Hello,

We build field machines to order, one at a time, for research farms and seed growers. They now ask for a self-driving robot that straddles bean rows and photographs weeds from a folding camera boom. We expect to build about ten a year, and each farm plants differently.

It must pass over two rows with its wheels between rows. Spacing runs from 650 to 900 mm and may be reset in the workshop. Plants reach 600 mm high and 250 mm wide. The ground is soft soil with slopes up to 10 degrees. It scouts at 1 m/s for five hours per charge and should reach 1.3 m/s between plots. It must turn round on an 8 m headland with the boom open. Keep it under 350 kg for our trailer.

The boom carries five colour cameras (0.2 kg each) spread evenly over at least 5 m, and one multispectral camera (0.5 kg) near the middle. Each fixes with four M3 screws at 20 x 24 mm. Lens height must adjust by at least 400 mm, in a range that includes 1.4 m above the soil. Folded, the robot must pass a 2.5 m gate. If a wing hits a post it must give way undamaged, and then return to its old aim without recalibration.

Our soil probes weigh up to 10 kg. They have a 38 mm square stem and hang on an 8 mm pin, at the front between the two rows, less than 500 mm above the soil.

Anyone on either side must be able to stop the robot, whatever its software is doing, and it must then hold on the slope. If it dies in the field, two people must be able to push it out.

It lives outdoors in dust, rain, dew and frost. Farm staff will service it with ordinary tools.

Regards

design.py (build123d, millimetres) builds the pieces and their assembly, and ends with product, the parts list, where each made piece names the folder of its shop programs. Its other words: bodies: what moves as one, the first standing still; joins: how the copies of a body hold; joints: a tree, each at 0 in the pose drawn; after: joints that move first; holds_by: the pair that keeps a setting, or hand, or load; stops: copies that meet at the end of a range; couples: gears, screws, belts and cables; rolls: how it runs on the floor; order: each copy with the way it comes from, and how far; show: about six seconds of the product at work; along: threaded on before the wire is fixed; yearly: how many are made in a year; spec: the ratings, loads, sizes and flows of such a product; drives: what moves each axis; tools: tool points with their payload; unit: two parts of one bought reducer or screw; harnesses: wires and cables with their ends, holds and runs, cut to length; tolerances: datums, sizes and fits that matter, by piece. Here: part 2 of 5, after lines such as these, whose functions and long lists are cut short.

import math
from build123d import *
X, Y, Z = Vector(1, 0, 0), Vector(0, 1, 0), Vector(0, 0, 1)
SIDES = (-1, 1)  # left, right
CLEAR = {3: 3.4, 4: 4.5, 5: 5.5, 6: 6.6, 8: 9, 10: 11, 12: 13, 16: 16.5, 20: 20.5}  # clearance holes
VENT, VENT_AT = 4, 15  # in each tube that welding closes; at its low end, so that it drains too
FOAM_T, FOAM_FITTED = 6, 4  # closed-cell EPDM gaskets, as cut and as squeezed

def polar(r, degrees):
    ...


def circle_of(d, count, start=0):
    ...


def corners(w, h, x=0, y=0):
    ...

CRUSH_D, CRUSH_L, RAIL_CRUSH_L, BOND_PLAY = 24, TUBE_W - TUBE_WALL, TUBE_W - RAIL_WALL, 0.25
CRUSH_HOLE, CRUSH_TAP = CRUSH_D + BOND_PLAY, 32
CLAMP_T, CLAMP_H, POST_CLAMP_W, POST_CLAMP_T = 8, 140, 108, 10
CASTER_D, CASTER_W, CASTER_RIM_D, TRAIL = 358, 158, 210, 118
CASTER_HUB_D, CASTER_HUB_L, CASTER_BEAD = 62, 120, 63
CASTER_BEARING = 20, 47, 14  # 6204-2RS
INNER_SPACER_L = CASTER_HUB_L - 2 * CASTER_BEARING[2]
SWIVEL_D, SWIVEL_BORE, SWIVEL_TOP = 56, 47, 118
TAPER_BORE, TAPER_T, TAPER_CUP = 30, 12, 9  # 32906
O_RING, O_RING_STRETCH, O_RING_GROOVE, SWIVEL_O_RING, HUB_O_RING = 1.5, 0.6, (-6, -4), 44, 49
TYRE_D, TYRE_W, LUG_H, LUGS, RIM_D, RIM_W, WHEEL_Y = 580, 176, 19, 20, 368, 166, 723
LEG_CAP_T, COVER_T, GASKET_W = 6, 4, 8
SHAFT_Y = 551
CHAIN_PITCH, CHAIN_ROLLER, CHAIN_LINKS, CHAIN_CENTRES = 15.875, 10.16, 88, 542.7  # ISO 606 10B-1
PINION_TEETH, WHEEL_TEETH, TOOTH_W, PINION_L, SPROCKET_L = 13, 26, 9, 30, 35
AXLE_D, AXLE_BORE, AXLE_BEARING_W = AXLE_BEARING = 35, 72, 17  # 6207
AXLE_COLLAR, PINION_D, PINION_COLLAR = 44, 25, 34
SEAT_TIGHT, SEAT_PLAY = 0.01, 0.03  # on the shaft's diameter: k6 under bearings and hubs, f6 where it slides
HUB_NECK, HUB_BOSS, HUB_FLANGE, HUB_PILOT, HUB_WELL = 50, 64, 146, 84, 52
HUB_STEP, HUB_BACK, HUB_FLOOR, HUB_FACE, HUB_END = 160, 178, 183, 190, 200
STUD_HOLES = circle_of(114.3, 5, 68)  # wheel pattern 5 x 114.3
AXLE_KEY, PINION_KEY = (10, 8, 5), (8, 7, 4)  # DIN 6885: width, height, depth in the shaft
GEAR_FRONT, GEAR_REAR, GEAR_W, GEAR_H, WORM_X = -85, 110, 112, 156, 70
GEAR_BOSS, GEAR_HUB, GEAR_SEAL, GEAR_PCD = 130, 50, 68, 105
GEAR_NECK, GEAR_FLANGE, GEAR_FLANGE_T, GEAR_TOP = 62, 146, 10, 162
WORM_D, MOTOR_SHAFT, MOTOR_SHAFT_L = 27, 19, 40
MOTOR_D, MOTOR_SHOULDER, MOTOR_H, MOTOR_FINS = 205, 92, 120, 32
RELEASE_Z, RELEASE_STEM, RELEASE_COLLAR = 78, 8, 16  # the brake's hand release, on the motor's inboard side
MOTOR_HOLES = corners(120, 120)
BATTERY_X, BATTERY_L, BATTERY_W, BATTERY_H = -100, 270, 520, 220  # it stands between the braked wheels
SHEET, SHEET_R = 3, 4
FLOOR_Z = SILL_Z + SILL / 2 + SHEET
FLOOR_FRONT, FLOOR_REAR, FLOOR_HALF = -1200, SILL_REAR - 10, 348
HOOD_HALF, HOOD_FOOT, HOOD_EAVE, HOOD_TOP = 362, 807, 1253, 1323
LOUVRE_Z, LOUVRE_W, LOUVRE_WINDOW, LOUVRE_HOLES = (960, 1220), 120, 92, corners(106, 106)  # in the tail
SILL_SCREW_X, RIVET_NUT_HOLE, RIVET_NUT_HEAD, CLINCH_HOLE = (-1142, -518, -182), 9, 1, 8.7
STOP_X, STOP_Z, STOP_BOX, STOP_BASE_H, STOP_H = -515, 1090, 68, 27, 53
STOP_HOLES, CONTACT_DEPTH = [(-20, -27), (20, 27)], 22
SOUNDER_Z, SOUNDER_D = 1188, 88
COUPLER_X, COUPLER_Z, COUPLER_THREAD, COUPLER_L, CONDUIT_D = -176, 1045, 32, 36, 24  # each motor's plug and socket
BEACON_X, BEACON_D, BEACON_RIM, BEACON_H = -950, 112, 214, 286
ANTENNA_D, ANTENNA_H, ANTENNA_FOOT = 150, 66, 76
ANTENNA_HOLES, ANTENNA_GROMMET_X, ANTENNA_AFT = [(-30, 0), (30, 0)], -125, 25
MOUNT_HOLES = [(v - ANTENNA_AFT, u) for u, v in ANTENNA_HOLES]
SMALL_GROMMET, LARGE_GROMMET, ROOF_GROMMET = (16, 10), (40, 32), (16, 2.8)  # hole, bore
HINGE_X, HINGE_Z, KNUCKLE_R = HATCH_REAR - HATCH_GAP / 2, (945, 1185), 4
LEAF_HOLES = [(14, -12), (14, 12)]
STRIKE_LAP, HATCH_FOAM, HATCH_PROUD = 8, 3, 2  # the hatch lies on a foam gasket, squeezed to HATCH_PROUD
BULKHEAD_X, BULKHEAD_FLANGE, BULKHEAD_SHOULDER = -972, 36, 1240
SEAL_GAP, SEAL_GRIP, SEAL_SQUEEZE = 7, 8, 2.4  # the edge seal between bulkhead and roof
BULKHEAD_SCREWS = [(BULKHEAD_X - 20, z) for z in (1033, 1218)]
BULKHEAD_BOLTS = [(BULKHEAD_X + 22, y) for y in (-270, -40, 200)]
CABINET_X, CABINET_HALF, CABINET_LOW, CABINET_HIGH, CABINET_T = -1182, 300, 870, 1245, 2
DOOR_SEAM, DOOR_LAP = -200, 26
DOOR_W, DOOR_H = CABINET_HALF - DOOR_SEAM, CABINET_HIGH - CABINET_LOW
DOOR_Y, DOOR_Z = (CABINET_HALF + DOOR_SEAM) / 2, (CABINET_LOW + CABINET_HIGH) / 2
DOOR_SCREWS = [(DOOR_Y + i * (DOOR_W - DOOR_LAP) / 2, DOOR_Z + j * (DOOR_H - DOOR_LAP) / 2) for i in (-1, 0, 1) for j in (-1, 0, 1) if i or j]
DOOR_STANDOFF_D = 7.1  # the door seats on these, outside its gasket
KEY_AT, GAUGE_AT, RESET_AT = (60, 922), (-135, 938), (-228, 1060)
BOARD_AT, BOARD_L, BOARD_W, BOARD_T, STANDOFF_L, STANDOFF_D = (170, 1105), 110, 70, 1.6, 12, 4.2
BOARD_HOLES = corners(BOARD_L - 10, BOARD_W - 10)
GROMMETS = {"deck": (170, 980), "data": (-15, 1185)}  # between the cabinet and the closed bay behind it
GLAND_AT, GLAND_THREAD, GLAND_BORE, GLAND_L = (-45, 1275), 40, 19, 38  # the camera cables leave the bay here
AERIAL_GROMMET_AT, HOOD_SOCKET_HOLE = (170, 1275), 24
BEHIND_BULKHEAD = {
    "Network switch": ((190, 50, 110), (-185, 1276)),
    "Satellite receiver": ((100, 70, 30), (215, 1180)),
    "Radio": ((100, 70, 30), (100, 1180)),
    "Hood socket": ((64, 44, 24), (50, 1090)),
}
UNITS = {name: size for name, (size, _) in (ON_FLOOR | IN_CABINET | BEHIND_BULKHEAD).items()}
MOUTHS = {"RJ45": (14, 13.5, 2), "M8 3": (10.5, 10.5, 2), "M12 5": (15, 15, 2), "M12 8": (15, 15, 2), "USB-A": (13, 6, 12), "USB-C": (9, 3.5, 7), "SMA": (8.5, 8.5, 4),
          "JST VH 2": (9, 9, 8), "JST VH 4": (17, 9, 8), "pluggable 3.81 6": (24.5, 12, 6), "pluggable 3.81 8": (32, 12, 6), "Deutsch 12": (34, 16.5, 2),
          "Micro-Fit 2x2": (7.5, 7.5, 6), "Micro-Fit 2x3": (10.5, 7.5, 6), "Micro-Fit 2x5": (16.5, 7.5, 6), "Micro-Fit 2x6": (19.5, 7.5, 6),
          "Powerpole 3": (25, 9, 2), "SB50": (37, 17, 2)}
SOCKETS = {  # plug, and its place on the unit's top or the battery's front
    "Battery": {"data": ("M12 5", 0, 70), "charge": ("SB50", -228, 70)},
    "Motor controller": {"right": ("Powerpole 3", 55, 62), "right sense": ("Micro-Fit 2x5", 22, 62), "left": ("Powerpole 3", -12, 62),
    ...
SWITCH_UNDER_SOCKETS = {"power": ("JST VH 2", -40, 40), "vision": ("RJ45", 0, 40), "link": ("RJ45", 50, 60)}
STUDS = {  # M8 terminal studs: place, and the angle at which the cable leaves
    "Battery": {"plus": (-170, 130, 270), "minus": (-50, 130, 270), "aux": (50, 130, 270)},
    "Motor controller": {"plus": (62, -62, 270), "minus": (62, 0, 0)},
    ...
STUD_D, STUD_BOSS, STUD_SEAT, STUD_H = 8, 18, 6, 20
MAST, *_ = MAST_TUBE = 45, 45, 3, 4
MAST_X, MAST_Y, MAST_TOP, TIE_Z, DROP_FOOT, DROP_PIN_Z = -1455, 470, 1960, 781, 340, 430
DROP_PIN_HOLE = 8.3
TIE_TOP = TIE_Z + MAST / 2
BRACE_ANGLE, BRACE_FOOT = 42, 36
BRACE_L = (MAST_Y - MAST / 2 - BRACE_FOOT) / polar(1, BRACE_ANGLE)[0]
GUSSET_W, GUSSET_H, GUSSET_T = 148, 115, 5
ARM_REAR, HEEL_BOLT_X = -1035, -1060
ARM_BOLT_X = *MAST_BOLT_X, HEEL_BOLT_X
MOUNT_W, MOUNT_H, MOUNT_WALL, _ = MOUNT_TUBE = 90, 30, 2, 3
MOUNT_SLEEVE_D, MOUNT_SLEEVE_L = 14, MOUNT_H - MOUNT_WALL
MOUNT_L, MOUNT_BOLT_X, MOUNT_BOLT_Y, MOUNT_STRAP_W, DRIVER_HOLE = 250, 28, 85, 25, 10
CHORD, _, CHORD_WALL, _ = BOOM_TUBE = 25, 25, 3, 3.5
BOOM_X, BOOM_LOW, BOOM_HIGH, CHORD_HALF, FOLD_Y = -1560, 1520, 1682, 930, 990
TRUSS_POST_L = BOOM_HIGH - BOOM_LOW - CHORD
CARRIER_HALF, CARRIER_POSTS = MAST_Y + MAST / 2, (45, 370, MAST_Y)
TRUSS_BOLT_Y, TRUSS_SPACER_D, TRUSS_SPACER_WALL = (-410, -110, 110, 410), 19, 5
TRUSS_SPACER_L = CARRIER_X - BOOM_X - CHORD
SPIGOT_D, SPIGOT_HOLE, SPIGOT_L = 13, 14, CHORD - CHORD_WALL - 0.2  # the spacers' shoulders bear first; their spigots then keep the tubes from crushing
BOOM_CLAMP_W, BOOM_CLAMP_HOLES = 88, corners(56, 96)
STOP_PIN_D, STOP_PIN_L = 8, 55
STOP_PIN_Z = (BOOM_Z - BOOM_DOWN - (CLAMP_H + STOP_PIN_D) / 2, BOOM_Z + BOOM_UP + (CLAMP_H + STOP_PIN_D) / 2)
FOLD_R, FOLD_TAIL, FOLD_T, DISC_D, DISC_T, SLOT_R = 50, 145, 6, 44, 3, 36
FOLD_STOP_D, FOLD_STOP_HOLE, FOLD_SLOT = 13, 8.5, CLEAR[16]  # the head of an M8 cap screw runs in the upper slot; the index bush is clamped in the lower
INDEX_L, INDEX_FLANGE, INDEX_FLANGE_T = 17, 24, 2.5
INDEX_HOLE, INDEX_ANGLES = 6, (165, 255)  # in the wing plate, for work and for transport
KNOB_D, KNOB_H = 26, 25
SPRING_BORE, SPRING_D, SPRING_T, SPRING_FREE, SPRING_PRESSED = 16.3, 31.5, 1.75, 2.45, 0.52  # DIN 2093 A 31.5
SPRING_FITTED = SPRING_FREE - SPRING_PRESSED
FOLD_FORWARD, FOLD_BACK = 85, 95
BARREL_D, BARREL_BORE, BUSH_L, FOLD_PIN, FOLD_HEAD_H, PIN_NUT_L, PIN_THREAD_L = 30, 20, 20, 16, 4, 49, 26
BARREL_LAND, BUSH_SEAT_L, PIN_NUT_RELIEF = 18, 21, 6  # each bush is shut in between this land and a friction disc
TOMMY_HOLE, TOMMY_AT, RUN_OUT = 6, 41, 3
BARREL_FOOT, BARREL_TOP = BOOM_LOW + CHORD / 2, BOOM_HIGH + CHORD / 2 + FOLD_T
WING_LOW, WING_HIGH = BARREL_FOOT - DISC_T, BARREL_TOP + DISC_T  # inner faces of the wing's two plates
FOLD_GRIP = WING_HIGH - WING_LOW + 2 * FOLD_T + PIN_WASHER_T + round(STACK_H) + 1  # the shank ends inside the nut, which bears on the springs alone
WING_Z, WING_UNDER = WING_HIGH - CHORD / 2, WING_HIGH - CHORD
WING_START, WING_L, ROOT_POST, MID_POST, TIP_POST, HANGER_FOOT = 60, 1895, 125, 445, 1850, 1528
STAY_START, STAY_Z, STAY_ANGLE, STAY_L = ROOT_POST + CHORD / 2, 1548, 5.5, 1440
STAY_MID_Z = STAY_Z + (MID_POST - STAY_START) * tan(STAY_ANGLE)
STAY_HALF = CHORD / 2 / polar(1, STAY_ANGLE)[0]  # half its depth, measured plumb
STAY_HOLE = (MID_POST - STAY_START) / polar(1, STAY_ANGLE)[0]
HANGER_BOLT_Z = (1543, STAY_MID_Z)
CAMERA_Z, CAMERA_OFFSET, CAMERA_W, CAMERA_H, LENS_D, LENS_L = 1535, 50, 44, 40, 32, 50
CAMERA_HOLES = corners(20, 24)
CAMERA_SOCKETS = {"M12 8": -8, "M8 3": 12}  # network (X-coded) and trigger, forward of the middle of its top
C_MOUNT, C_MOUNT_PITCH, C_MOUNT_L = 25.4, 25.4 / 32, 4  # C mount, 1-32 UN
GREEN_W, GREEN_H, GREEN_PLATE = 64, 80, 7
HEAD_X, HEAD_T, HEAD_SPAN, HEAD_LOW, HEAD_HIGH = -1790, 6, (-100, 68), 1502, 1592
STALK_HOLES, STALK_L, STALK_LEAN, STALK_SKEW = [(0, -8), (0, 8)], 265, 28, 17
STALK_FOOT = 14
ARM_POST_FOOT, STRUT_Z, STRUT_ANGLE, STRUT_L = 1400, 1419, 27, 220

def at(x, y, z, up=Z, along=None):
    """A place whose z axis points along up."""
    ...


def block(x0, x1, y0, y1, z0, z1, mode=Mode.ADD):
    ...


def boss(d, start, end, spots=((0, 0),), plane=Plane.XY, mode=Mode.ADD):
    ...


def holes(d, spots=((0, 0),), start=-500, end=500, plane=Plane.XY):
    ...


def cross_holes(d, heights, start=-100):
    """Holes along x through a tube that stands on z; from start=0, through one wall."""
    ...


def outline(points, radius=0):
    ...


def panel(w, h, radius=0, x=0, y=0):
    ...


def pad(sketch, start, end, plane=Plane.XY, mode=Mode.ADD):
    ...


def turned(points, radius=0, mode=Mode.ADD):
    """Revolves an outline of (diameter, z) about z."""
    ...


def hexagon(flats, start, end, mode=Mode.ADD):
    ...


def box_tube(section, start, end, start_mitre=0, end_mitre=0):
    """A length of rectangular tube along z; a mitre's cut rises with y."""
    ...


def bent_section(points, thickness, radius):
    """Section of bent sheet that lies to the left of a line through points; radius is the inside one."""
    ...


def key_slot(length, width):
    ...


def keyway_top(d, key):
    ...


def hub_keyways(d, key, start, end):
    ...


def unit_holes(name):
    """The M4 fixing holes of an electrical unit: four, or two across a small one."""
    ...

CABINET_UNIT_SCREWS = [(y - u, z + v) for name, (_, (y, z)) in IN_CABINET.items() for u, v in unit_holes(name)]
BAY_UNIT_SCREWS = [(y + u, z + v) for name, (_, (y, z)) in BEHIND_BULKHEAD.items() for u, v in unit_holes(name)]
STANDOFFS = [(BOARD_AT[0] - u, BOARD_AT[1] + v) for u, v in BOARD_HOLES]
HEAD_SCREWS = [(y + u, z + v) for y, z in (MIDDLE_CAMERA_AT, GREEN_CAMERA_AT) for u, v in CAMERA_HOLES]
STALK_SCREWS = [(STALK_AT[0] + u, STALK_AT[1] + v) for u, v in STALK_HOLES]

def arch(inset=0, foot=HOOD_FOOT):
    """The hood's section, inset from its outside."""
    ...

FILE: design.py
# Cabinet; its flat pieces are drawn with x across the robot and y up

def make_bulkhead():  # the notches at its two lower corners drain the bay
    half = HOOD_HALF - SHEET
    with BuildPart() as bulkhead:
        pad(bent_section([(half, SHEET - BULKHEAD_FLANGE), (half, SHEET), (-half, SHEET), (-half, SHEET - BULKHEAD_FLANGE)], SHEET, SHEET_R),
            -BULKHEAD_SHOULDER, -FLOOR_Z - 10, Plane.XZ)
        pad(outline(arch(SHEET + SEAL_GAP, BULKHEAD_SHOULDER)), 0, SHEET)
        pad(bent_section([(FLOOR_Z, BULKHEAD_FLANGE), (FLOOR_Z, 0), (FLOOR_Z + 20, 0)], SHEET, SHEET_R), -FLOOR_HALF, FLOOR_HALF, Plane.YZ)
        holes(CLINCH_HOLE, [(z, x - BULKHEAD_X) for x, z in BULKHEAD_SCREWS], plane=Plane.YZ)
        holes(CLEAR[8], [(y, x - BULKHEAD_X) for x, y in BULKHEAD_BOLTS], plane=Plane.XZ.offset(-FLOOR_Z))
        holes(CLEAR[4], CABINET_UNIT_SCREWS + BAY_UNIT_SCREWS)
        holes(STANDOFF_D, STANDOFFS)
        holes(LARGE_GROMMET[0], GROMMETS.values())
        holes(GLAND_THREAD + 0.5, [GLAND_AT])
        holes(ROOF_GROMMET[0], [AERIAL_GROMMET_AT])
        holes(HOOD_SOCKET_HOLE, [BEHIND_BULKHEAD["Hood socket"][1]])
    return bulkhead.part


def make_cabinet_shell():
    line = [(CABINET_HALF, CABINET_LOW), (CABINET_HALF, CABINET_HIGH), (-CABINET_HALF, CABINET_HIGH), (-CABINET_HALF, CABINET_LOW)]
    with BuildPart() as shell:
        pad(bent_section(line, CABINET_T, CABINET_T), 0, BULKHEAD_X - CABINET_X)
    return shell.part


def make_cabinet_bottom():
    with BuildPart() as bottom:
        pad(panel(BULKHEAD_X - CABINET_X, 2 * (CABINET_HALF - CABINET_T)), 0, CABINET_T)
        holes(VENT)  # drain
    return bottom.part


def door_outline(inset=0):
    return panel(DOOR_W - 2 * inset, DOOR_H - 2 * inset, 2 * CABINET_T, DOOR_Y, DOOR_Z)


def make_cabinet_front():
    with BuildPart() as front:
        pad(panel(2 * CABINET_HALF, DOOR_H, 2 * CABINET_T, 0, DOOR_Z), 0, CABINET_T)
        pad(door_outline(DOOR_LAP), 0, CABINET_T, mode=Mode.SUBTRACT)
        holes(DOOR_STANDOFF_D, DOOR_SCREWS)
        holes(CLEAR[16], [RESET_AT])
    return front.part


def make_cabinet_door():
    with BuildPart() as door:
        pad(door_outline(), 0, SHEET)
        holes(CLEAR[4] + 0.5, DOOR_SCREWS)
        holes(CLEAR[16], [KEY_AT, GAUGE_AT])
    return door.part


def make_door_gasket():
    with BuildPart() as gasket:
        pad(door_outline(DOOR_LAP - GASKET_W), 0, FOAM_T)
        pad(door_outline(DOOR_LAP), 0, FOAM_T, mode=Mode.SUBTRACT)
    return gasket.part


# Mast

def make_upright():
    with BuildPart() as upright:
        box_tube(MAST_TUBE, TIE_TOP, MAST_TOP)
        cross_holes(STOP_PIN_D, STOP_PIN_Z)
        cross_holes(VENT, [TIE_TOP + VENT_AT], 0)
    return upright.part


def make_mast_tie():
    with BuildPart() as tie:
        box_tube(MAST_TUBE, -CARRIER_HALF, CARRIER_HALF)
    return tie.part


def make_mast_brace():
    with BuildPart() as brace:
        box_tube(MAST_TUBE, 0, BRACE_L, BRACE_ANGLE - 90, BRACE_ANGLE)
        cross_holes(VENT, [MAST], 0)
    return brace.part


def make_drop_tube():
    with BuildPart() as tube:
        box_tube(MAST_TUBE, DROP_FOOT, TIE_Z - MAST / 2)
        cross_holes(DROP_PIN_HOLE, [DROP_PIN_Z])
    return tube.part


def make_gusset():
    with BuildPart() as gusset:
        pad(outline([(0, 0), (GUSSET_W, 0), (GUSSET_W, -5), (5, -GUSSET_H), (0, -GUSSET_H)]), -GUSSET_T / 2, GUSSET_T / 2)
    return gusset.part


def make_mast_arm():
    with BuildPart() as arm:
        box_tube(MAST_TUBE, MAST_X + MAST / 2, ARM_REAR)
        cross_holes(CLEAR[12], ARM_BOLT_X)
        cross_holes(CRUSH_HOLE, ARM_BOLT_X, 0)
    return arm.part


def make_antenna_mount():
    with BuildPart() as mount:
        box_tube(MOUNT_TUBE, -MOUNT_L / 2, MOUNT_L / 2)
        holes(CLEAR[8], corners(2 * MOUNT_BOLT_X, 2 * MOUNT_BOLT_Y), plane=Plane.XZ)
        holes(MOUNT_SLEEVE_D + BOND_PLAY, corners(2 * MOUNT_BOLT_X, 2 * MOUNT_BOLT_Y), end=0, plane=Plane.XZ)
        holes(CLEAR[4], MOUNT_HOLES, end=0, plane=Plane.XZ)
        holes(DRIVER_HOLE, MOUNT_HOLES, start=0, plane=Plane.XZ)  # for the driver
    return mount.part


def make_mount_sleeve():
    with BuildPart() as sleeve:
        boss(MOUNT_SLEEVE_D, 0, MOUNT_SLEEVE_L)
        holes(CLEAR[8])
    return sleeve.part


def make_mount_strap():
    with BuildPart() as strap:
        pad(panel(MOUNT_W, MOUNT_STRAP_W, 4), 0, CLAMP_T)
        holes(CLEAR[8], [(s * MOUNT_BOLT_X, 0) for s in SIDES])
    return strap.part


# Boom

def make_centre_chord():
    with BuildPart() as chord:
        box_tube(BOOM_TUBE, -CHORD_HALF, CHORD_HALF)
        cross_holes(CLEAR[8], TRUSS_BOLT_Y)
        cross_holes(SPIGOT_HOLE, TRUSS_BOLT_Y, 0)
    return chord.part


def make_carrier_tube():
    with BuildPart() as tube:
        box_tube(BOOM_TUBE, -CARRIER_HALF, CARRIER_HALF)
        cross_holes(CLEAR[8], TRUSS_BOLT_Y)
        cross_holes(SPIGOT_HOLE, TRUSS_BOLT_Y, 0)
    return tube.part


def make_truss_post():
    with BuildPart() as post:
        box_tube(BOOM_TUBE, -TRUSS_POST_L / 2, TRUSS_POST_L / 2)
        cross_holes(VENT, [VENT_AT - TRUSS_POST_L / 2], 0)
    return post.part


def make_truss_spacer():
    with BuildPart() as spacer:
        boss(TRUSS_SPACER_D, 0, TRUSS_SPACER_L)
        boss(SPIGOT_D, -SPIGOT_L, TRUSS_SPACER_L + SPIGOT_L)
        chamfer([spacer.edges().sort_by(Axis.Z)[end] for end in (0, -1)], 0.3)
        holes(TRUSS_SPACER_D - 2 * TRUSS_SPACER_WALL)
    return spacer.part


def make_boom_clamp_plate():
    with BuildPart() as plate:
        pad(panel(BOOM_CLAMP_W, CLAMP_H, 8), 0, CLAMP_T)
        holes(CLEAR[10], BOOM_CLAMP_HOLES)
    return plate.part


def make_camera_arm():
    with BuildPart() as arm:
        box_tube(BOOM_TUBE, HEAD_X, BOOM_X - CHORD / 2)
        cross_holes(VENT, [BOOM_X - CHORD / 2 - VENT_AT], 0)
    return arm.part


def make_arm_post():
    with BuildPart() as post:
        box_tube(BOOM_TUBE, ARM_POST_FOOT, BOOM_LOW - CHORD / 2)
    return post.part


def make_arm_strut():
    with BuildPart() as strut:
        box_tube(BOOM_TUBE, 0, STRUT_L, STRUT_ANGLE)
        holes(VENT, [(0, VENT_AT)], start=0, plane=Plane.XZ)  # drain in the underside
    return strut.part


def make_head_plate():
    with BuildPart() as plate:
        pad(panel(HEAD_SPAN[1] - HEAD_SPAN[0], HEAD_HIGH - HEAD_LOW, 6, sum(HEAD_SPAN) / 2, (HEAD_HIGH + HEAD_LOW) / 2), 0, HEAD_T)
        holes(CLEAR[3], HEAD_SCREWS + STALK_SCREWS)
    return plate.part


def make_hinge_barrel():
    length = BARREL_TOP - BARREL_FOOT
    end = [(BARREL_D, 0), (BARREL_BORE, 0), (BARREL_BORE, BUSH_SEAT_L), (BARREL_LAND, BUSH_SEAT_L + 0.6)]
    with BuildPart() as barrel:
        turned(end + [(d, length - z) for d, z in end[::-1]])
    return barrel.part


def fold_outline(way):
    """A round head on the hinge pin, with a tail along x."""
    with BuildSketch() as sketch:
        Circle(FOLD_R)
        u, v = polar(FOLD_R, 72)
        add(outline([(way * u, v), (way * FOLD_TAIL, 19), (way * FOLD_TAIL, -19), (way * u, -v)]))
        fillet(sketch.vertices().group_by(Axis.X)[0 if way < 0 else -1], 10)
    return sketch.sketch


def make_quadrant_plate():
    spare = math.degrees((FOLD_SLOT - FOLD_STOP_D) / 2 / SLOT_R)
    with BuildPart() as plate:
        pad(fold_outline(-1), -FOLD_T / 2, FOLD_T / 2)
        holes(BARREL_D + 0.3)
        with BuildSketch():  # the fold stop meets this slot's ends
            SlotArc(CenterArc((0, 0), SLOT_R, 90 - FOLD_BACK + spare, FOLD_BACK + FOLD_FORWARD - 2 * spare), FOLD_SLOT)
        extrude(amount=FOLD_T, both=True, mode=Mode.SUBTRACT)
    return plate.part


def make_wing_plate():
    with BuildPart() as plate:
        pad(fold_outline(1), -FOLD_T / 2, FOLD_T / 2)
        holes(FOLD_PIN + 0.2)
        holes(FOLD_STOP_HOLE, [(0, SLOT_R)])
        holes(INDEX_HOLE, [polar(SLOT_R, angle) for angle in INDEX_ANGLES])
    return plate.part


def make_friction_disc():
    with BuildPart() as disc:
        boss(DISC_D, -DISC_T / 2, DISC_T / 2)
        holes(CLEAR[16])
    return disc.part


def make_index_bush():
    """Clamped in the lower quadrant's slot when the cameras are aimed, and left there."""
    with BuildPart() as bush:
        turned([(0, -INDEX_FLANGE_T), (INDEX_FLANGE, -INDEX_FLANGE_T), (INDEX_FLANGE, 0), (16, 0), (16, INDEX_L - 1), (14, INDEX_L), (0, INDEX_L)])
        holes(10)
        holes(CLEAR[10], start=INDEX_L - RUN_OUT - 1)
    return bush.part


def make_shear_pin():
    """Screwed through the index bush by hand, its tip locates the wing, and shears when the wing is struck."""
    tip, shoulder, end = INDEX_HOLE - 0.1, -INDEX_L - INDEX_FLANGE_T, -INDEX_L - DISC_T - FOLD_T
    with BuildPart() as pin:
        turned([(0, end), (tip - 2, end), (tip, end + 1.5), (tip, shoulder), (8, shoulder), (10, shoulder + 1), (10, 0), (KNOB_D - 8, 0), (KNOB_D, 6),
                (KNOB_D, KNOB_H - 2), (KNOB_D - 4, KNOB_H), (0, KNOB_H)])
    return pin.part


def make_hinge_pin():
    shank, shoulder, tip = FOLD_PIN - 0.1, -FOLD_GRIP, -FOLD_GRIP - PIN_THREAD_L
    with BuildPart() as pin:
        turned([(0, tip), (9.6, tip), (12, tip + 1.2), (12, shoulder), (shank - 1, shoulder), (shank, shoulder + 1), (shank, 0), (BARREL_D, 0),
                (BARREL_D, FOLD_HEAD_H - 1), (BARREL_D - 2, FOLD_HEAD_H), (0, FOLD_HEAD_H)])
    return pin.part


def make_pin_nut():
    """Set with thread lock, until a gauge shows the springs' stack at its fitted height."""
    with BuildPart() as nut:
        turned([(0, 0), (BARREL_D, 0), (BARREL_D, PIN_NUT_L - 1), (BARREL_D - 2, PIN_NUT_L), (0, PIN_NUT_L)])
        holes(12, end=PIN_THREAD_L + 4)
        holes(CLEAR[16], end=PIN_NUT_RELIEF)  # clears the pin's shoulder and the run-out of its thread
        cross_holes(TOMMY_HOLE, [TOMMY_AT])  # for a tommy bar
    return nut.part


def make_wing_chord():
    with BuildPart() as chord:
        box_tube(BOOM_TUBE, WING_START, WING_L)
    return chord.part


def stay_bevel(z):
    """Height over the stay's axis, z along it, of the face that lies against the chord."""
    run, rise = polar(1, STAY_ANGLE)
    return (WING_UNDER - STAY_Z - z * rise) / run


def make_wing_stay():
    with BuildPart() as stay:
        box_tube(BOOM_TUBE, 0, STAY_L, STAY_ANGLE)
        pad(outline([(stay_bevel(0), 0), (stay_bevel(STAY_L + 1), STAY_L + 1), (stay_bevel(0), STAY_L + 1)]), -CHORD, CHORD, Plane.YZ, Mode.SUBTRACT)
        cross_holes(RIVET_NUT_HOLE, [STAY_HOLE])
        holes(VENT, [(0, VENT_AT)], start=0, plane=Plane.XZ)  # drain in the underside
    return stay.part


def make_root_post():
    with BuildPart() as post:
        box_tube(BOOM_TUBE, WING_LOW, WING_UNDER)
        cross_holes(VENT, [WING_LOW + VENT_AT], 0)
    return post.part


def make_mid_post():
    with BuildPart() as post:
        box_tube(BOOM_TUBE, STAY_MID_Z + STAY_HALF, WING_UNDER, STAY_ANGLE)
        cross_holes(VENT, [STAY_MID_Z + STAY_HALF + VENT_AT], 0)
    return post.part


def make_mid_hanger():
    with BuildPart() as hanger:
        box_tube(BOOM_TUBE, HANGER_FOOT, STAY_MID_Z - STAY_HALF, 0, STAY_ANGLE)
        cross_holes(RIVET_NUT_HOLE, HANGER_BOLT_Z[:1])
    return hanger.part


def make_tip_hanger():
    with BuildPart() as hanger:
        box_tube(BOOM_TUBE, HANGER_FOOT, WING_UNDER)
        cross_holes(RIVET_NUT_HOLE, HANGER_BOLT_Z)
    return hanger.part


def make_camera_plate():
    edge, low, high = -CAMERA_OFFSET - CAMERA_W / 2, -CAMERA_H / 2, HANGER_BOLT_Z[1] - CAMERA_Z + 14
    with BuildPart() as plate:
        pad(outline([(edge, low), (20, low), (20, high), (-20, high), (-20, -low), (edge, -low)], 3), 0, SHEET)
        holes(CLEAR[6] + 0.4, [(0, z - CAMERA_Z) for z in HANGER_BOLT_Z])
        holes(CLEAR[3], [(u - CAMERA_OFFSET, v) for u, v in CAMERA_HOLES])
    return plate.part


def make_interface_board():
    with BuildPart() as board:
        pad(panel(BOARD_L, BOARD_W), 0, BOARD_T)
        holes(3.2, BOARD_HOLES)
    return board.part


# Bought: wheels

def tyre_body(bead_r, bead_half, crown_r, half, drop, wall=0):
    """A tyre about z, whose shoulders lie drop under its crown; with wall, the air inside it is taken out."""
    side = [(bead_r - wall, bead_half - 1.6 * wall), (0.55 * bead_r + 0.45 * (crown_r - drop), half + 0.5 - wall), (crown_r - drop - wall, half - 7 - wall), (crown_r - wall, 0.3 * half)]
    with BuildSketch(Plane.XZ) as section:
        Polygon(*[(r, -z) for r, z in side], *side[::-1], align=None)
        if not wall:
            for (r, z), radius in zip(side[1:], (0.45 * half, 0.33 * half, 90)):
                fillet([section.vertices().sort_by_distance((r, s * z, 0))[0] for s in SIDES], radius)
    revolve(section.sketch, Axis.Z, mode=Mode.SUBTRACT if wall else Mode.ADD)


def make_drive_tyre():
    crown, half, tread = TYRE_D / 2, TYRE_W / 2 - 4, 260
    carcass, lugs = (RIM_D / 2 - 14, RIM_W / 2 - 7, crown - LUG_H, TYRE_W / 2, 10), []
    for s in SIDES:
        with BuildPart() as lug:  # a curved bar from the middle of the tread back to the shoulder
            plan = [(-14, -8), (0, -12), (40, 34), (70, half), (51, half), (24, 41)]
            pad(outline([(u, s * v) for u, v in plan]), crown - 80, crown + 1, Plane.YZ)
            boss(2 * tread, -TYRE_W, TYRE_W, [(0, crown - tread - 0.5)], Plane.ZX, Mode.INTERSECT)
        lugs.append(lug.part)
    with BuildPart() as tyre:
        tyre_body(*carcass)
        for k, lug in enumerate(lugs):
            with PolarLocations(0, LUGS, k * 180 / LUGS):
                add(lug)
        tyre_body(*carcass, wall=11)
        for s in SIDES:  # the beads lie against the rim's flanges
            holes(RIM_D, start=s * (RIM_W / 2 - 6), end=s * TYRE_W)
    return tyre.part


def make_drive_rim():
    half, face = RIM_W / 2, SHAFT_Y + HUB_FACE - WHEEL_Y
    inside = [(RIM_D - 4, half), (RIM_D - 22, half), (RIM_D - 35, half - 9), (RIM_D - 38, half - 30), (RIM_D - 66, half - 40), (RIM_D - 72, half - 50)]
    outside = [(RIM_D - 66, half - 51), (RIM_D - 61, half - 42), (RIM_D - 28, half - 32), (RIM_D - 28, half - 6), (RIM_D, half - 6), (RIM_D, half - 2)]
    edge = outside + inside
    well, scallop = RIM_D / 2 - 36, 400
    with BuildSketch() as gap:  # between the four lobes by which the disc is welded in
        Circle(well)
        with Locations((well - 9 - scallop, 0)):
            Circle(scallop, mode=Mode.SUBTRACT)
    with BuildPart() as rim:
        turned(edge + [(d, -z) for d, z in edge[::-1]])
        dish = [(HUB_PILOT / 2 + 0.2, face), (76, face), (92, face + 7), (134, face + 7), (RIM_D / 2 - 37, face - 8)]
        revolve(Plane.XZ * bent_section(dish, 5, 6), Axis.Z)
        holes(CLEAR[12], STUD_HOLES)
        holes(12, circle_of(246, 4))
        for angle in range(45, 360, 90):
            pad(Rot(0, 0, angle) * gap.sketch, -half, half, mode=Mode.SUBTRACT)
        boss(9, half - 37, half - 8, [polar(RIM_D / 2 - 28, 37)])  # valve
    return rim.part


def make_caster_tyre():
    crown, drop = CASTER_D / 2, 13
    with BuildPart() as tyre:
        for wall in (0, 9):
            tyre_body(CASTER_RIM_D / 2 - 10, CASTER_BEAD - 3, crown, CASTER_W / 2, drop, wall)
        for z in range(-50, 51, 20):  # grooves between the ribs
            floor = CASTER_D - 2 * drop * (z / (0.41 * CASTER_W)) ** 2 - 6
            turned([(floor, z - 1.5), (CASTER_D + 2, z - 2), (CASTER_D + 2, z + 2), (floor, z + 1.5)], mode=Mode.SUBTRACT)
        for s in SIDES:
            holes(CASTER_RIM_D, start=s * CASTER_BEAD, end=s * CASTER_W)
    return tyre.part


def make_caster_rim():
    d, w = CASTER_RIM_D, CASTER_BEAD
    edge = [(d - 20, w), (d, w), (d, w + 4), (d - 6, w + 7), (d - 18, w + 5), (d - 27, w - 3), (d - 30, 30), (d - 48, 22), (d - 56, 3), (CASTER_HUB_D, 3)]
    with BuildPart() as rim:
        turned(edge + [(a, -z) for a, z in edge[::-1]])
        with BuildSketch():  # the bolts that join its halves
            with PolarLocations(56, 4, 20):
                RegularPolygon(8, 6)
        extrude(amount=11, both=True)
    return rim.part


def make_caster_hub():
    with BuildPart() as hub:
        boss(CASTER_HUB_D, -CASTER_HUB_L / 2, CASTER_HUB_L / 2)
        holes(CASTER_BEARING[1] - 6)
        for s in SIDES:
            holes(CASTER_BEARING[1] - 2 * SEAT_TIGHT, start=s * INNER_SPACER_L / 2, end=s * CASTER_HUB_L)
    return hub.part


# Bought: drive

def make_gearbox_case():
    length, middle, cheek = GEAR_REAR - GEAR_FRONT, (GEAR_REAR + GEAR_FRONT) / 2, GEAR_W / 2 - 3
    with BuildSketch() as flange:  # fluted between its tapped holes
        Circle(GEAR_BOSS / 2)
        with PolarLocations(GEAR_BOSS / 2 + 3, 8, 22.5):
            Circle(10, mode=Mode.SUBTRACT)
    with BuildPart() as case:
        pad(panel(length, GEAR_H, 4, middle), -cheek, cheek, Plane.XZ)
        for s in SIDES:  # cored cheeks and ends
            pad(panel(length - 16, GEAR_H - 16, 5, middle), s * (cheek - 24), s * cheek, Plane.XZ, Mode.SUBTRACT)
            pad(panel(36, GEAR_H - 16, 4, s * 26), GEAR_FRONT, GEAR_FRONT + 5, Plane.YZ, Mode.SUBTRACT)
            pad(panel(36, GEAR_H - 16, 4, s * 26), GEAR_REAR - 5, GEAR_REAR, Plane.YZ, Mode.SUBTRACT)
        pad(flange.sketch, -GEAR_W / 2, GEAR_W / 2, Plane.XZ)
        for angle in (45, 135):  # ribs from the flange to the corners
            pad(Rot(0, 0, angle) * panel(204, 5), 6 - cheek, cheek - 6, Plane.XZ)
        boss(GEAR_NECK + 6, 4 - GEAR_H / 2, GEAR_H / 2 + 5, [(WORM_X, 0)])
        for x in (WORM_X + 4, WORM_X + 18):  # cooling ribs
            block(x - 2, x + 2, 6 - cheek, cheek - 6, 4 - GEAR_H / 2, GEAR_H / 2 - 4)
        boss(GEAR_NECK, 0, GEAR_TOP, [(WORM_X, 0)])
        pad(panel(GEAR_FLANGE, GEAR_FLANGE, 12, WORM_X), GEAR_TOP - GEAR_FLANGE_T, GEAR_TOP)
        holes(CLEAR[8], [(WORM_X + u, v) for u, v in MOTOR_HOLES], start=GEAR_TOP - GEAR_FLANGE_T)
        holes(2 * WORM_X - WORM_D + 5, start=-20, end=20, plane=Plane.XZ)
        holes(GEAR_HUB + 0.1, plane=Plane.XZ)
        holes(WORM_D + 0.1, [(WORM_X, 0)], start=8 - GEAR_H / 2)
        for s in SIDES:
            holes(GEAR_SEAL, start=s * (GEAR_W / 2 - 9), end=s * GEAR_W, plane=Plane.XZ)
            holes(8, circle_of(GEAR_PCD, 8), s * (GEAR_W / 2 - 19), s * GEAR_W, Plane.XZ)
    return case.part


def make_worm_wheel():
    with BuildPart() as wheel:
        boss(GEAR_HUB, -GEAR_W / 2, GEAR_W / 2)
        boss(2 * WORM_X - WORM_D - 1, -19.9, 19.9)
        holes(PINION_D)
        block(0, keyway_top(PINION_D, PINION_KEY), -PINION_KEY[0] / 2, PINION_KEY[0] / 2, -GEAR_W, GEAR_W, Mode.SUBTRACT)
    return wheel.part


def motor_shaft(start, end, mode=Mode.ADD):
    boss(MOTOR_SHAFT, start, end, mode=mode)
    block(0, MOTOR_SHAFT / 2 + 2.5, -3, 3, start, end, mode)  # key 6 x 6


def make_worm():
    with BuildPart() as worm:
        boss(WORM_D, 8.1 - GEAR_H / 2, GEAR_TOP - 1)
        motor_shaft(GEAR_TOP - MOTOR_SHAFT_L, GEAR_TOP, Mode.SUBTRACT)
    return worm.part


MOTOR_OUTLET, OUTLET_L = at(-70, 0, MOTOR_SHOULDER + 6, Z.rotate(Axis.Y, -75), Y), 28
MOTOR_RELEASE = at(-MOTOR_D / 2 - 2, 0, RELEASE_Z, -X)


def make_motor_housing():
    with BuildPart() as fin:
        pad(outline([(30, MOTOR_SHOULDER), (MOTOR_D / 2 - 1, MOTOR_SHOULDER), (MOTOR_D / 2 - 12, MOTOR_H - 10), (MOTOR_D / 2 - 32, MOTOR_H), (30, MOTOR_H)]), -2, 2, Plane.XZ)
    with BuildPart() as housing:
        turned([(0, 0), (MOTOR_D - 10, 0), (MOTOR_D, 5), (MOTOR_D, MOTOR_SHOULDER), (MOTOR_D - 14, MOTOR_SHOULDER + 1), (MOTOR_D - 70, MOTOR_H - 9), (0, MOTOR_H - 9)])
        with PolarLocations(0, MOTOR_FINS, 180 / MOTOR_FINS):
            add(fin.part)
        boss(70, MOTOR_SHOULDER, MOTOR_H)
        boss(20, 0, OUTLET_L, plane=Plane(MOTOR_OUTLET))
        boss(RELEASE_COLLAR + 2, -6, 0, plane=Plane(MOTOR_RELEASE))
        pad(outline([(0, 0), *circle_of(RELEASE_COLLAR, 8)[:3]]), 0, 3, Plane(MOTOR_RELEASE))  # stops the release's quarter turn
        holes(RELEASE_STEM + 0.1, start=-50, plane=Plane(MOTOR_RELEASE))
        holes(MOTOR_D - 25, start=20, end=72)
        holes(100, start=72, end=MOTOR_H - 14)
        holes(25.1, end=20)
        holes(8, MOTOR_HOLES, end=18)
    return housing.part


def make_motor_stator():
    with BuildPart() as stator:
        boss(MOTOR_D - 25, 24, 68)
        holes(111)
        holes(22, circle_of(140, 12))
    return stator.part


def make_motor_rotor():
    with BuildPart() as rotor:
        turned([(0, -1), (25, -1), (25, 20.1), (40, 20.1), (40, 26), (110, 26), (110, 66), (15, 66), (15, 103), (0, 103)])
        motor_shaft(-MOTOR_SHAFT_L, -1)
    return rotor.part


def make_motor_brake():
    with BuildPart() as brake:
        boss(100, 72, 94)
        holes(15.1)
    return brake.part


def make_brake_release():  # a quarter turn holds the brake off, so that a dead robot can be pushed
    with BuildPart() as release:
        boss(RELEASE_COLLAR, 0, 4)
        block(-RELEASE_COLLAR, RELEASE_COLLAR, 0, RELEASE_COLLAR, 0, 4, Mode.SUBTRACT)
        boss(RELEASE_STEM, -49, 4)
        pad(panel(26, 6, 2), 4, 16)
    return release.part


def make_motor_encoder():
    with BuildPart() as encoder:
        boss(50, 94, 104)
        holes(15.1)
    return encoder.part


def pitch_radius(teeth):
    return CHAIN_PITCH / 2 / math.sin(math.pi / teeth)


def make_sprocket(teeth, hub, length, bore, key):
    r, seat = pitch_radius(teeth), CHAIN_ROLLER / 2 + 0.2
    with BuildSketch() as gap:
        with Locations((r, 0)):
            Circle(seat)
        u, v = polar(seat, 122)
        Polygon((r + u, -v), (r + 5, -v - 5), (r + 5, v + 5), (r + u, v), align=None)
    with BuildPart() as sprocket:
        with BuildSketch():
            Circle(r + 3.5)
            with PolarLocations(0, teeth):
                add(gap.sketch, mode=Mode.SUBTRACT)
        extrude(amount=TOOTH_W)
        boss(hub, 0, length)
        holes(bore)
        hub_keyways(bore, key, 0, length)
    return sprocket.part


def chain_pins():
    """The chain's pins, round the axle's sprocket at the origin and the pinion on +x."""
    r1, r2 = pitch_radius(WHEEL_TEETH), pitch_radius(PINION_TEETH)
    lean = math.degrees(math.asin((r1 - r2) / CHAIN_CENTRES))
    run, wrap = polar(CHAIN_CENTRES, lean)[0] / CHAIN_PITCH, PINION_TEETH * (0.5 - lean / 180)
    pinion, pins = Vector(CHAIN_CENTRES, 0), []
    for k in range(CHAIN_LINKS):
        if k < run:
            pins.append(Vector(polar(r1, 90 - lean)) + Vector(polar(k * CHAIN_PITCH, -lean)))
        elif k < run + wrap:
            pins.append(pinion + Vector(polar(r2, 90 - lean - (k - run) * 360 / PINION_TEETH)))
        elif k < 2 * run + wrap:
            pins.append(pinion + Vector(polar(r2, lean - 90)) - Vector(polar((k - run - wrap) * CHAIN_PITCH, lean)))
        else:
            pins.append(Vector(polar(r1, lean - 90 - (k - 2 * run - wrap) * 360 / WHEEL_TEETH)))
    return pins


def heading(v):
    return math.degrees(math.atan2(v.Y, v.X))


def make_chain():
    pins = chain_pins()
    links = [Location((p + q) / 2, (0, 0, heading(q - p))) for p, q in zip(pins, pins[1:] + pins[:1])]
    plate = outline([(u + math.copysign(CHAIN_PITCH / 2, u), v) for u, v in circle_of(15, 8, 22.5)])
    with BuildPart() as chain:
        boss(CHAIN_ROLLER, -4.9, 4.9, [(p.X, p.Y) for p in pins])
        for first, z in ((0, 4.9), (0, -6.5), (1, 6.5), (1, -8.1)):  # inner and outer plates
            with BuildSketch(Plane.XY.offset(z)):
                with Locations(*links[first::2]):
                    add(plate)
            extrude(amount=1.6)
    return chain.part


def make_key(key, length):
    with BuildPart() as part:
        pad(key_slot(length, key[0]), 0, key[1], Plane.YZ)
    return part.part


def make_square_key(key, length):
    with BuildPart() as part:
        pad(panel(key[0], length), 0, key[1], Plane.YZ)
    return part.part


def make_ring(bore, d, height):
    with BuildPart() as ring:
        boss(d, 0, height)
        holes(bore)
    return ring.part


BALL_D = {AXLE_BEARING: 11, CASTER_BEARING: 8}


def make_bearing_inner(bore, d, width):
    with BuildPart() as ring:
        add(make_ring(bore, bore + 0.32 * (d - bore), width))
        with Locations((0, 0, width / 2)):  # its row of balls
            Torus((bore + d) / 4, BALL_D[bore, d, width] / 2)
    return ring.part


def make_bearing_outer(bore, d, width):
    with BuildPart() as ring:
        add(make_ring(bore + 0.32 * (d - bore) + 0.1, d, width))
        with Locations((0, 0, width / 2)):
            Torus((bore + d) / 4, BALL_D[bore, d, width] / 2 + 0.1, mode=Mode.SUBTRACT)
    return ring.part


def make_taper_cup():
    with BuildPart() as cup:
        turned([(41, 0), (SWIVEL_BORE - 0.6, 0), (SWIVEL_BORE, 0.3), (SWIVEL_BORE, TAPER_CUP), (45.1, TAPER_CUP)])
    return cup.part


def make_taper_cone():
    with BuildPart() as cone:
        turned([(TAPER_BORE, 0), (35, 0), (35, 1), (41.3, 1), (45, TAPER_CUP), (37, 10.5), (37, TAPER_T), (TAPER_BORE + 0.6, TAPER_T), (TAPER_BORE, TAPER_T - 0.3)])
    return cone.part


def make_shaft_seal(bore, d, height):
    with BuildPart() as seal:
        turned([(bore, 1), (bore + 3, 1), (bore + 4, height - 2), (d - 4, height - 2), (d - 4, 0), (d, 0), (d, height), (bore, height)])
    return seal.part


def make_o_ring(bore):
    with BuildPart() as ring:
        Torus((bore + O_RING) / 2, O_RING / 2)
    return ring.part

def make_circlip(bore, d, thickness):
    with BuildPart() as clip:
        boss(d, 0, thickness)
        holes(bore - 7)
        block(0, d, -7, 7, 0, thickness, Mode.SUBTRACT)
    return clip.part


def make_disc_spring():
    """As the pin's nut presses it, to three quarters of its travel."""
    with BuildPart() as spring:
        turned([(SPRING_D, 0), (SPRING_D, SPRING_T), (SPRING_BORE, SPRING_FITTED), (SPRING_BORE, SPRING_FITTED - SPRING_T)])
    return spring.part


def make_spring_pin():
    with BuildPart() as pin:
        boss(STOP_PIN_D, 0, STOP_PIN_L)
        chamfer(pin.edges().filter_by(GeomType.CIRCLE), 0.6)
        holes(STOP_PIN_D - 3)
        block(0, STOP_PIN_D, -0.5, 0.5, 0, STOP_PIN_L, Mode.SUBTRACT)
    return pin.part


# Bought: electrics

def socket(kind, u, v, plane):
    w, h, depth = MOUTHS[kind]
    pad(panel(w, h, 0, u, v), -depth, 1, plane, Mode.SUBTRACT)


def terminals(name, plane):
    for kind, u, v in SOCKETS.get(name, {}).values():
        socket(kind, u, v, plane)
    for u, v, _ in STUDS.get(name, {}).values():
        boss(STUD_BOSS, 0, STUD_SEAT, [(u, v)], plane)
        boss(STUD_D, 0, STUD_H, [(u, v)], plane)
        pad(Pos(u, v) * outline(circle_of(1.85 * STUD_D, 6)), STUD_SEAT + 2, STUD_SEAT + 2 + 0.8 * STUD_D, plane)  # its nut, over the lug


def make_terminal_boot():
    """It is stretched over the stud's boss, and covers stud, nut and lug."""
    with BuildPart() as boot:
        turned([(0, 0), (STUD_BOSS + 5, 0), (STUD_BOSS + 5, STUD_H + 1), (STUD_BOSS + 1, STUD_H + 3), (0, STUD_H + 3)])
        boss(18, 0, 24, [(0, STUD_SEAT + 4)], Plane.YZ)
        holes(STUD_BOSS - 1, end=STUD_SEAT)
        holes(STUD_BOSS + 1, start=STUD_SEAT, end=STUD_H + 1)
        holes(15, [(0, STUD_SEAT + 4)], start=0, plane=Plane.YZ)
    return boot.part


def make_unit(name, fins=0):
    """The case of an electrical unit, with its fixing holes, cooling grooves, sockets and studs."""
    length, width, height = UNITS[name]
    with BuildPart() as unit:
        pad(panel(length, width, 5), 0, height)
        for k in range(fins):
            x = 8 * (k - (fins - 1) / 2)
            block(x - 2, x + 2, -0.28 * width, 0.28 * width, height - 8, height, Mode.SUBTRACT)
        holes(4, unit_holes(name), end=10)
        terminals(name, Plane.XY.offset(height))
    return unit.part


SWITCH_UNDERSIDE = at(0, -UNITS["Network switch"][1] / 2, 0, -Y)


def make_network_switch():
    with BuildPart() as switch:
        add(make_unit("Network switch"))
        for kind, u, v in SWITCH_UNDER_SOCKETS.values():
            socket(kind, u, v, Plane(SWITCH_UNDERSIDE))
    return switch.part


def make_hood_socket():
    with BuildPart() as part:
        add(make_unit("Hood socket"))
        boss(HOOD_SOCKET_HOLE - 0.5, -8, 0)
    return part.part


def make_isolator():
    top = UNITS["Isolator"][2]
    with BuildPart() as isolator:
        add(make_unit("Isolator"))
        boss(46, top, top + 10)
        pad(panel(12, 44, 4), top + 10, top + 30)
    return isolator.part


BATTERY_FRONT = at(-BATTERY_L / 2, 0, 0, -X, -Y)


def make_battery():
    with BuildPart() as battery:
        pad(panel(BATTERY_L, BATTERY_W), 0, BATTERY_H)
        fillet(battery.edges(), 6)
        terminals("Battery", Plane(BATTERY_FRONT))
    return battery.part


def make_panel_part(points, neck=18):
    """A round fitting whose M16 x 1.5 neck passes through a panel; points run from its seat to its axis."""
    with BuildPart() as part:
        turned([(0, -neck), (16, -neck), (16, 0), *points])
    return part.part


def make_beacon_base():
    return make_panel_part([(48, 0), (48, 5), (26, 8), (26, 125), (38, 128), (38, 165), (60, 174), (BEACON_D - 12, 184), (BEACON_D, 200), (BEACON_D, BEACON_RIM), (0, BEACON_RIM)])


def make_beacon_lens():
    spring = BEACON_H - BEACON_D / 2
    with BuildPart() as lens:
        for r, mode in ((BEACON_D / 2, Mode.ADD), (BEACON_D / 2 - 3, Mode.SUBTRACT)):
            with BuildSketch(Plane.XZ):
                with BuildLine():
                    Polyline((0, spring + r), (0, BEACON_RIM), (r, BEACON_RIM), (r, spring))
                    CenterArc((0, spring), r, 0, 90)
                make_face()
            revolve(axis=Axis.Z, mode=mode)
    return lens.part


def make_sounder():
    return make_panel_part([(SOUNDER_D, 0), (SOUNDER_D, 8), (SOUNDER_D - 8, 14), (SOUNDER_D - 14, 12), (40, 17), (0, 18)])


def make_cell_aerial():
    return make_panel_part([(38, 0), (38, 6), (34, 10), (27, 95), (22, 98), (0, 98)])


def make_remote_aerial():
    return make_panel_part([(52, 0), (52, 8), (46, 44), (30, 84), (25, 87), (0, 87)])


def make_key_switch():
    with BuildPart() as switch:
        add(make_panel_part([(34, 0), (34, 6), (26, 14), (0, 14)], 30))
        pad(panel(24, 26, 6, 0, 24), -2, 2, Plane.XZ)
    return switch.part


def make_battery_gauge():
    return make_panel_part([(66, 0), (66, 4), (60, 7), (54, 7), (52, 4), (0, 4)])


def make_reset_button():
    return make_panel_part([(20, 0), (20, 3), (14, 3), (14, 6), (0, 6)], 26)


ANTENNA_SOCKET = at(ANTENNA_FOOT / 2, 0, 16, X)


def make_satellite_antenna():
    with BuildPart() as antenna:
        with BuildSketch(Plane.XZ):
            with BuildLine():
                Polyline((0, ANTENNA_H), (0, 0), (ANTENNA_FOOT / 2, 0), (ANTENNA_FOOT / 2, 24), (ANTENNA_D / 2, 42), (ANTENNA_D / 2, 48))
                TangentArc((0, ANTENNA_H), (ANTENNA_D / 2, 48), tangent=(1, 0))
            make_face()
        revolve(axis=Axis.Z)
        holes(4, ANTENNA_HOLES, end=12)
        socket("SMA", 0, 0, Plane(ANTENNA_SOCKET))
    return antenna.part


def make_stop_base():
    with BuildPart() as base:
        pad(panel(STOP_BOX, STOP_BOX, 6), 0, STOP_BASE_H)
        pad(panel(STOP_BOX - 5, STOP_BOX - 5, 4), 2.5, STOP_BASE_H, mode=Mode.SUBTRACT)
        boss(10, 0, 12, STOP_HOLES)
        holes(4, STOP_HOLES, end=10)
        holes(22)
    return base.part


def make_stop_lid():
    with BuildPart() as lid:
        pad(panel(STOP_BOX, STOP_BOX, 6), STOP_BASE_H, STOP_H)
        fillet(lid.edges().group_by(Axis.Z)[-1], 2)
        pad(panel(STOP_BOX - 5, STOP_BOX - 5, 4), STOP_BASE_H, STOP_H - 2.5, mode=Mode.SUBTRACT)
        holes(22.3)  # IEC 60947-5-1 panel hole
        holes(6, corners(STOP_BOX - 14, STOP_BOX - 14), start=STOP_H - 1.5)
    return lid.part


def make_stop_button():
    with BuildPart() as button:
        turned([(d, STOP_H + z) for d, z in [(0, -CONTACT_DEPTH), (30, -CONTACT_DEPTH), (30, -2.5), (22.3, -2.5), (22.3, 0), (29, 0), (29, 10), (20, 10), (20, 16), (40, 16), (40, 30), (0, 30)]])
        fillet(button.edges().group_by(Axis.Z)[-1], 7)
    return button.part


def make_motor_socket():
    with BuildPart() as part:
        boss(COUPLER_THREAD, -14, 17)
        boss(54, 0, 5)
    return part.part


def make_motor_plug():
    with BuildPart() as part:
        turned([(0, 5), (40, 5), (40, COUPLER_L - 9), (28, COUPLER_L), (0, COUPLER_L)])
        hexagon(44, 5, 20)
        holes(COUPLER_THREAD, end=18)
    return part.part


def make_gland():
    with BuildPart() as gland:
        turned([(0, -13), (GLAND_THREAD, -13), (GLAND_THREAD, 0), (44, 0), (44, GLAND_L - 8), (32, GLAND_L), (0, GLAND_L)])
        hexagon(46, 0, 7)
        hexagon(46, 14, 26)
        holes(GLAND_BORE)  # its insert has a hole for each cable
    return gland.part


def make_louvre():
    window = LOUVRE_WINDOW - 5
    with BuildPart() as louvre:
        pad(panel(LOUVRE_W, LOUVRE_W, 6), 0, 14)
        pad(panel(LOUVRE_WINDOW - 0.5, LOUVRE_WINDOW - 0.5, 2), -8, 0)
        for start, end in ((-8, 1), (5, 14)):  # its dust mat lies between these
            pad(panel(window, window), start, end, mode=Mode.SUBTRACT)
        for y in range(-33, 45, 11):
            pad(outline([(y, 6), (y - 2, 6), (y - 10, 14), (y - 8, 14)]), -window / 2, window / 2, Plane.YZ)
        holes(4, LOUVRE_HOLES, end=11)
    return louvre.part


def make_edge_seal():  # its carrier and hollow bulb as one section
    edge = SHEET + SEAL_GAP
    with BuildPart() as seal:
        pad(outline(arch(SHEET - SEAL_SQUEEZE, BULKHEAD_SHOULDER) + arch(edge + SEAL_GRIP, BULKHEAD_SHOULDER)[::-1]), -3, SHEET + 3)
        pad(outline(arch(edge, BULKHEAD_SHOULDER)), 0, SHEET, mode=Mode.SUBTRACT)
    return seal.part


def make_grommet(hole, bore):
    with BuildPart() as grommet:
        turned([(bore, 2), (hole + 3, 2), (hole + 3, 0), (hole, 0), (hole, -SHEET), (hole + 2, -SHEET), (hole - 1, -SHEET - 3), (bore, -SHEET - 3)])
    return grommet.part


def lens_place(width, height):
    return at(0, -height / 2, width / 2, -Y)


def camera_socket(kind, width=CAMERA_W, height=CAMERA_H):
    return at(0, height / 2, width / 2 + CAMERA_SOCKETS[kind], Y)


def camera_slice(width, low, high, radius):
    pad(panel(width, width, radius, 0, width / 2), -high, -low, Plane.XZ)


def lens_mount(width, height):
    holes(C_MOUNT, start=-C_MOUNT_L - 1, plane=Plane(lens_place(width, height)))


def camera_mouths(width, height):
    for kind in CAMERA_SOCKETS:
        socket(kind, 0, 0, Plane(camera_socket(kind, width, height)))


def make_camera():
    """Its back lies on z = 0; it looks along -y."""
    with BuildPart() as camera:
        camera_slice(CAMERA_W, -CAMERA_H / 2, CAMERA_H / 2, 4)
        holes(3, CAMERA_HOLES, end=8)
        lens_mount(CAMERA_W, CAMERA_H)
        camera_mouths(CAMERA_W, CAMERA_H)
    return camera.part


PROBE_SOCKET = at(-GREEN_W / 2, 27, GREEN_W / 2, -X)


def make_spectral_camera():
    with BuildPart() as camera:
        camera_slice(GREEN_W, GREEN_PLATE - GREEN_H / 2, GREEN_H / 2 - GREEN_PLATE, 8)
        holes(3, CAMERA_HOLES, end=8)
        socket("SMA", 0, 0, Plane(PROBE_SOCKET))
    return camera.part


def make_spectral_lens_plate():
    with BuildPart() as plate:
        camera_slice(GREEN_W, -GREEN_H / 2, GREEN_PLATE - GREEN_H / 2, 5)
        lens_mount(GREEN_W, GREEN_H)
    return plate.part


def make_spectral_socket_plate():
    with BuildPart() as plate:
        camera_slice(GREEN_W, GREEN_H / 2 - GREEN_PLATE, GREEN_H / 2, 5)
        camera_mouths(GREEN_W, GREEN_H)
    return plate.part


def make_lens():
    with BuildPart() as lens:
        turned([(0, -C_MOUNT_L), (C_MOUNT, -C_MOUNT_L), (C_MOUNT, 0), (LENS_D - 3, 0), (LENS_D - 3, 5), (LENS_D - 1, 5),
                (LENS_D - 1, 20), (LENS_D - 3, 20), (LENS_D - 3, 23), (LENS_D, 23), (LENS_D, 36),
                (LENS_D - 2, 36), (LENS_D - 2, 39), (LENS_D, 39), (LENS_D, LENS_L), (LENS_D - 5, LENS_L), (LENS_D - 9, LENS_L - 4), (0, LENS_L - 2)])
    return lens.part


def make_sensor_stalk():
    with BuildPart() as stalk:
        block(0, STALK_FOOT, -STALK_FOOT / 2, STALK_FOOT / 2, -STALK_FOOT, STALK_FOOT)
        lean = Plane((8, 0, 10), z_dir=Z.rotate(Axis.Y, STALK_LEAN).rotate(Axis.Z, STALK_SKEW))
        boss(5, 0, STALK_L, plane=lean)
        boss(13, STALK_L - 36, STALK_L, plane=lean)
        holes(3, STALK_HOLES, end=8, plane=Plane.YZ)
    return stalk.part


def make_tie_mount():
    with BuildPart() as mount:
        pad(panel(28, 28, 2), 0, 1.5)
        block(-6, 6, -4, 4, 1.5, 6)
        block(-3, 3, -4, 4, 1.5, 4, Mode.SUBTRACT)
    return mount.part


# Bought: fittings and fasteners

def hinge_leaf(way, drop=0):
    block(way * (KNUCKLE_R + 0.3), way * 22, -KNUCKLE_R - drop, SHEET - KNUCKLE_R - drop, -20, 20)
    holes(4.2, [(way * u, v) for u, v in LEAF_HOLES], plane=Plane.XZ)


def make_fixed_leaf():
    with BuildPart() as leaf:
        hinge_leaf(1, HATCH_PROUD)
        for s in SIDES:
            boss(2 * KNUCKLE_R - 0.2, s * 10.1, s * 20)
            block(1, KNUCKLE_R + 3, -KNUCKLE_R - HATCH_PROUD, SHEET - KNUCKLE_R, s * 10.1, s * 20)
            block(SHEET - KNUCKLE_R, 3, 0, 2 * KNUCKLE_R, s * 10.1, s * 20)  # stops the hatch at 90 degrees
        boss(4, -20, 20)
    return leaf.part


def make_moving_leaf():
    with BuildPart() as leaf:
        hinge_leaf(-1)
        boss(2 * KNUCKLE_R - 0.2, -10, 10)
        block(-KNUCKLE_R - 1, 0, -KNUCKLE_R, SHEET - KNUCKLE_R, -10, 10)
        holes(4.1)
    return leaf.part


def make_latch_housing():
    with BuildPart() as housing:
        add(make_panel_part([(22, 0), (20, 4), (0, 4)], 14))
        holes(10.1)
    return housing.part
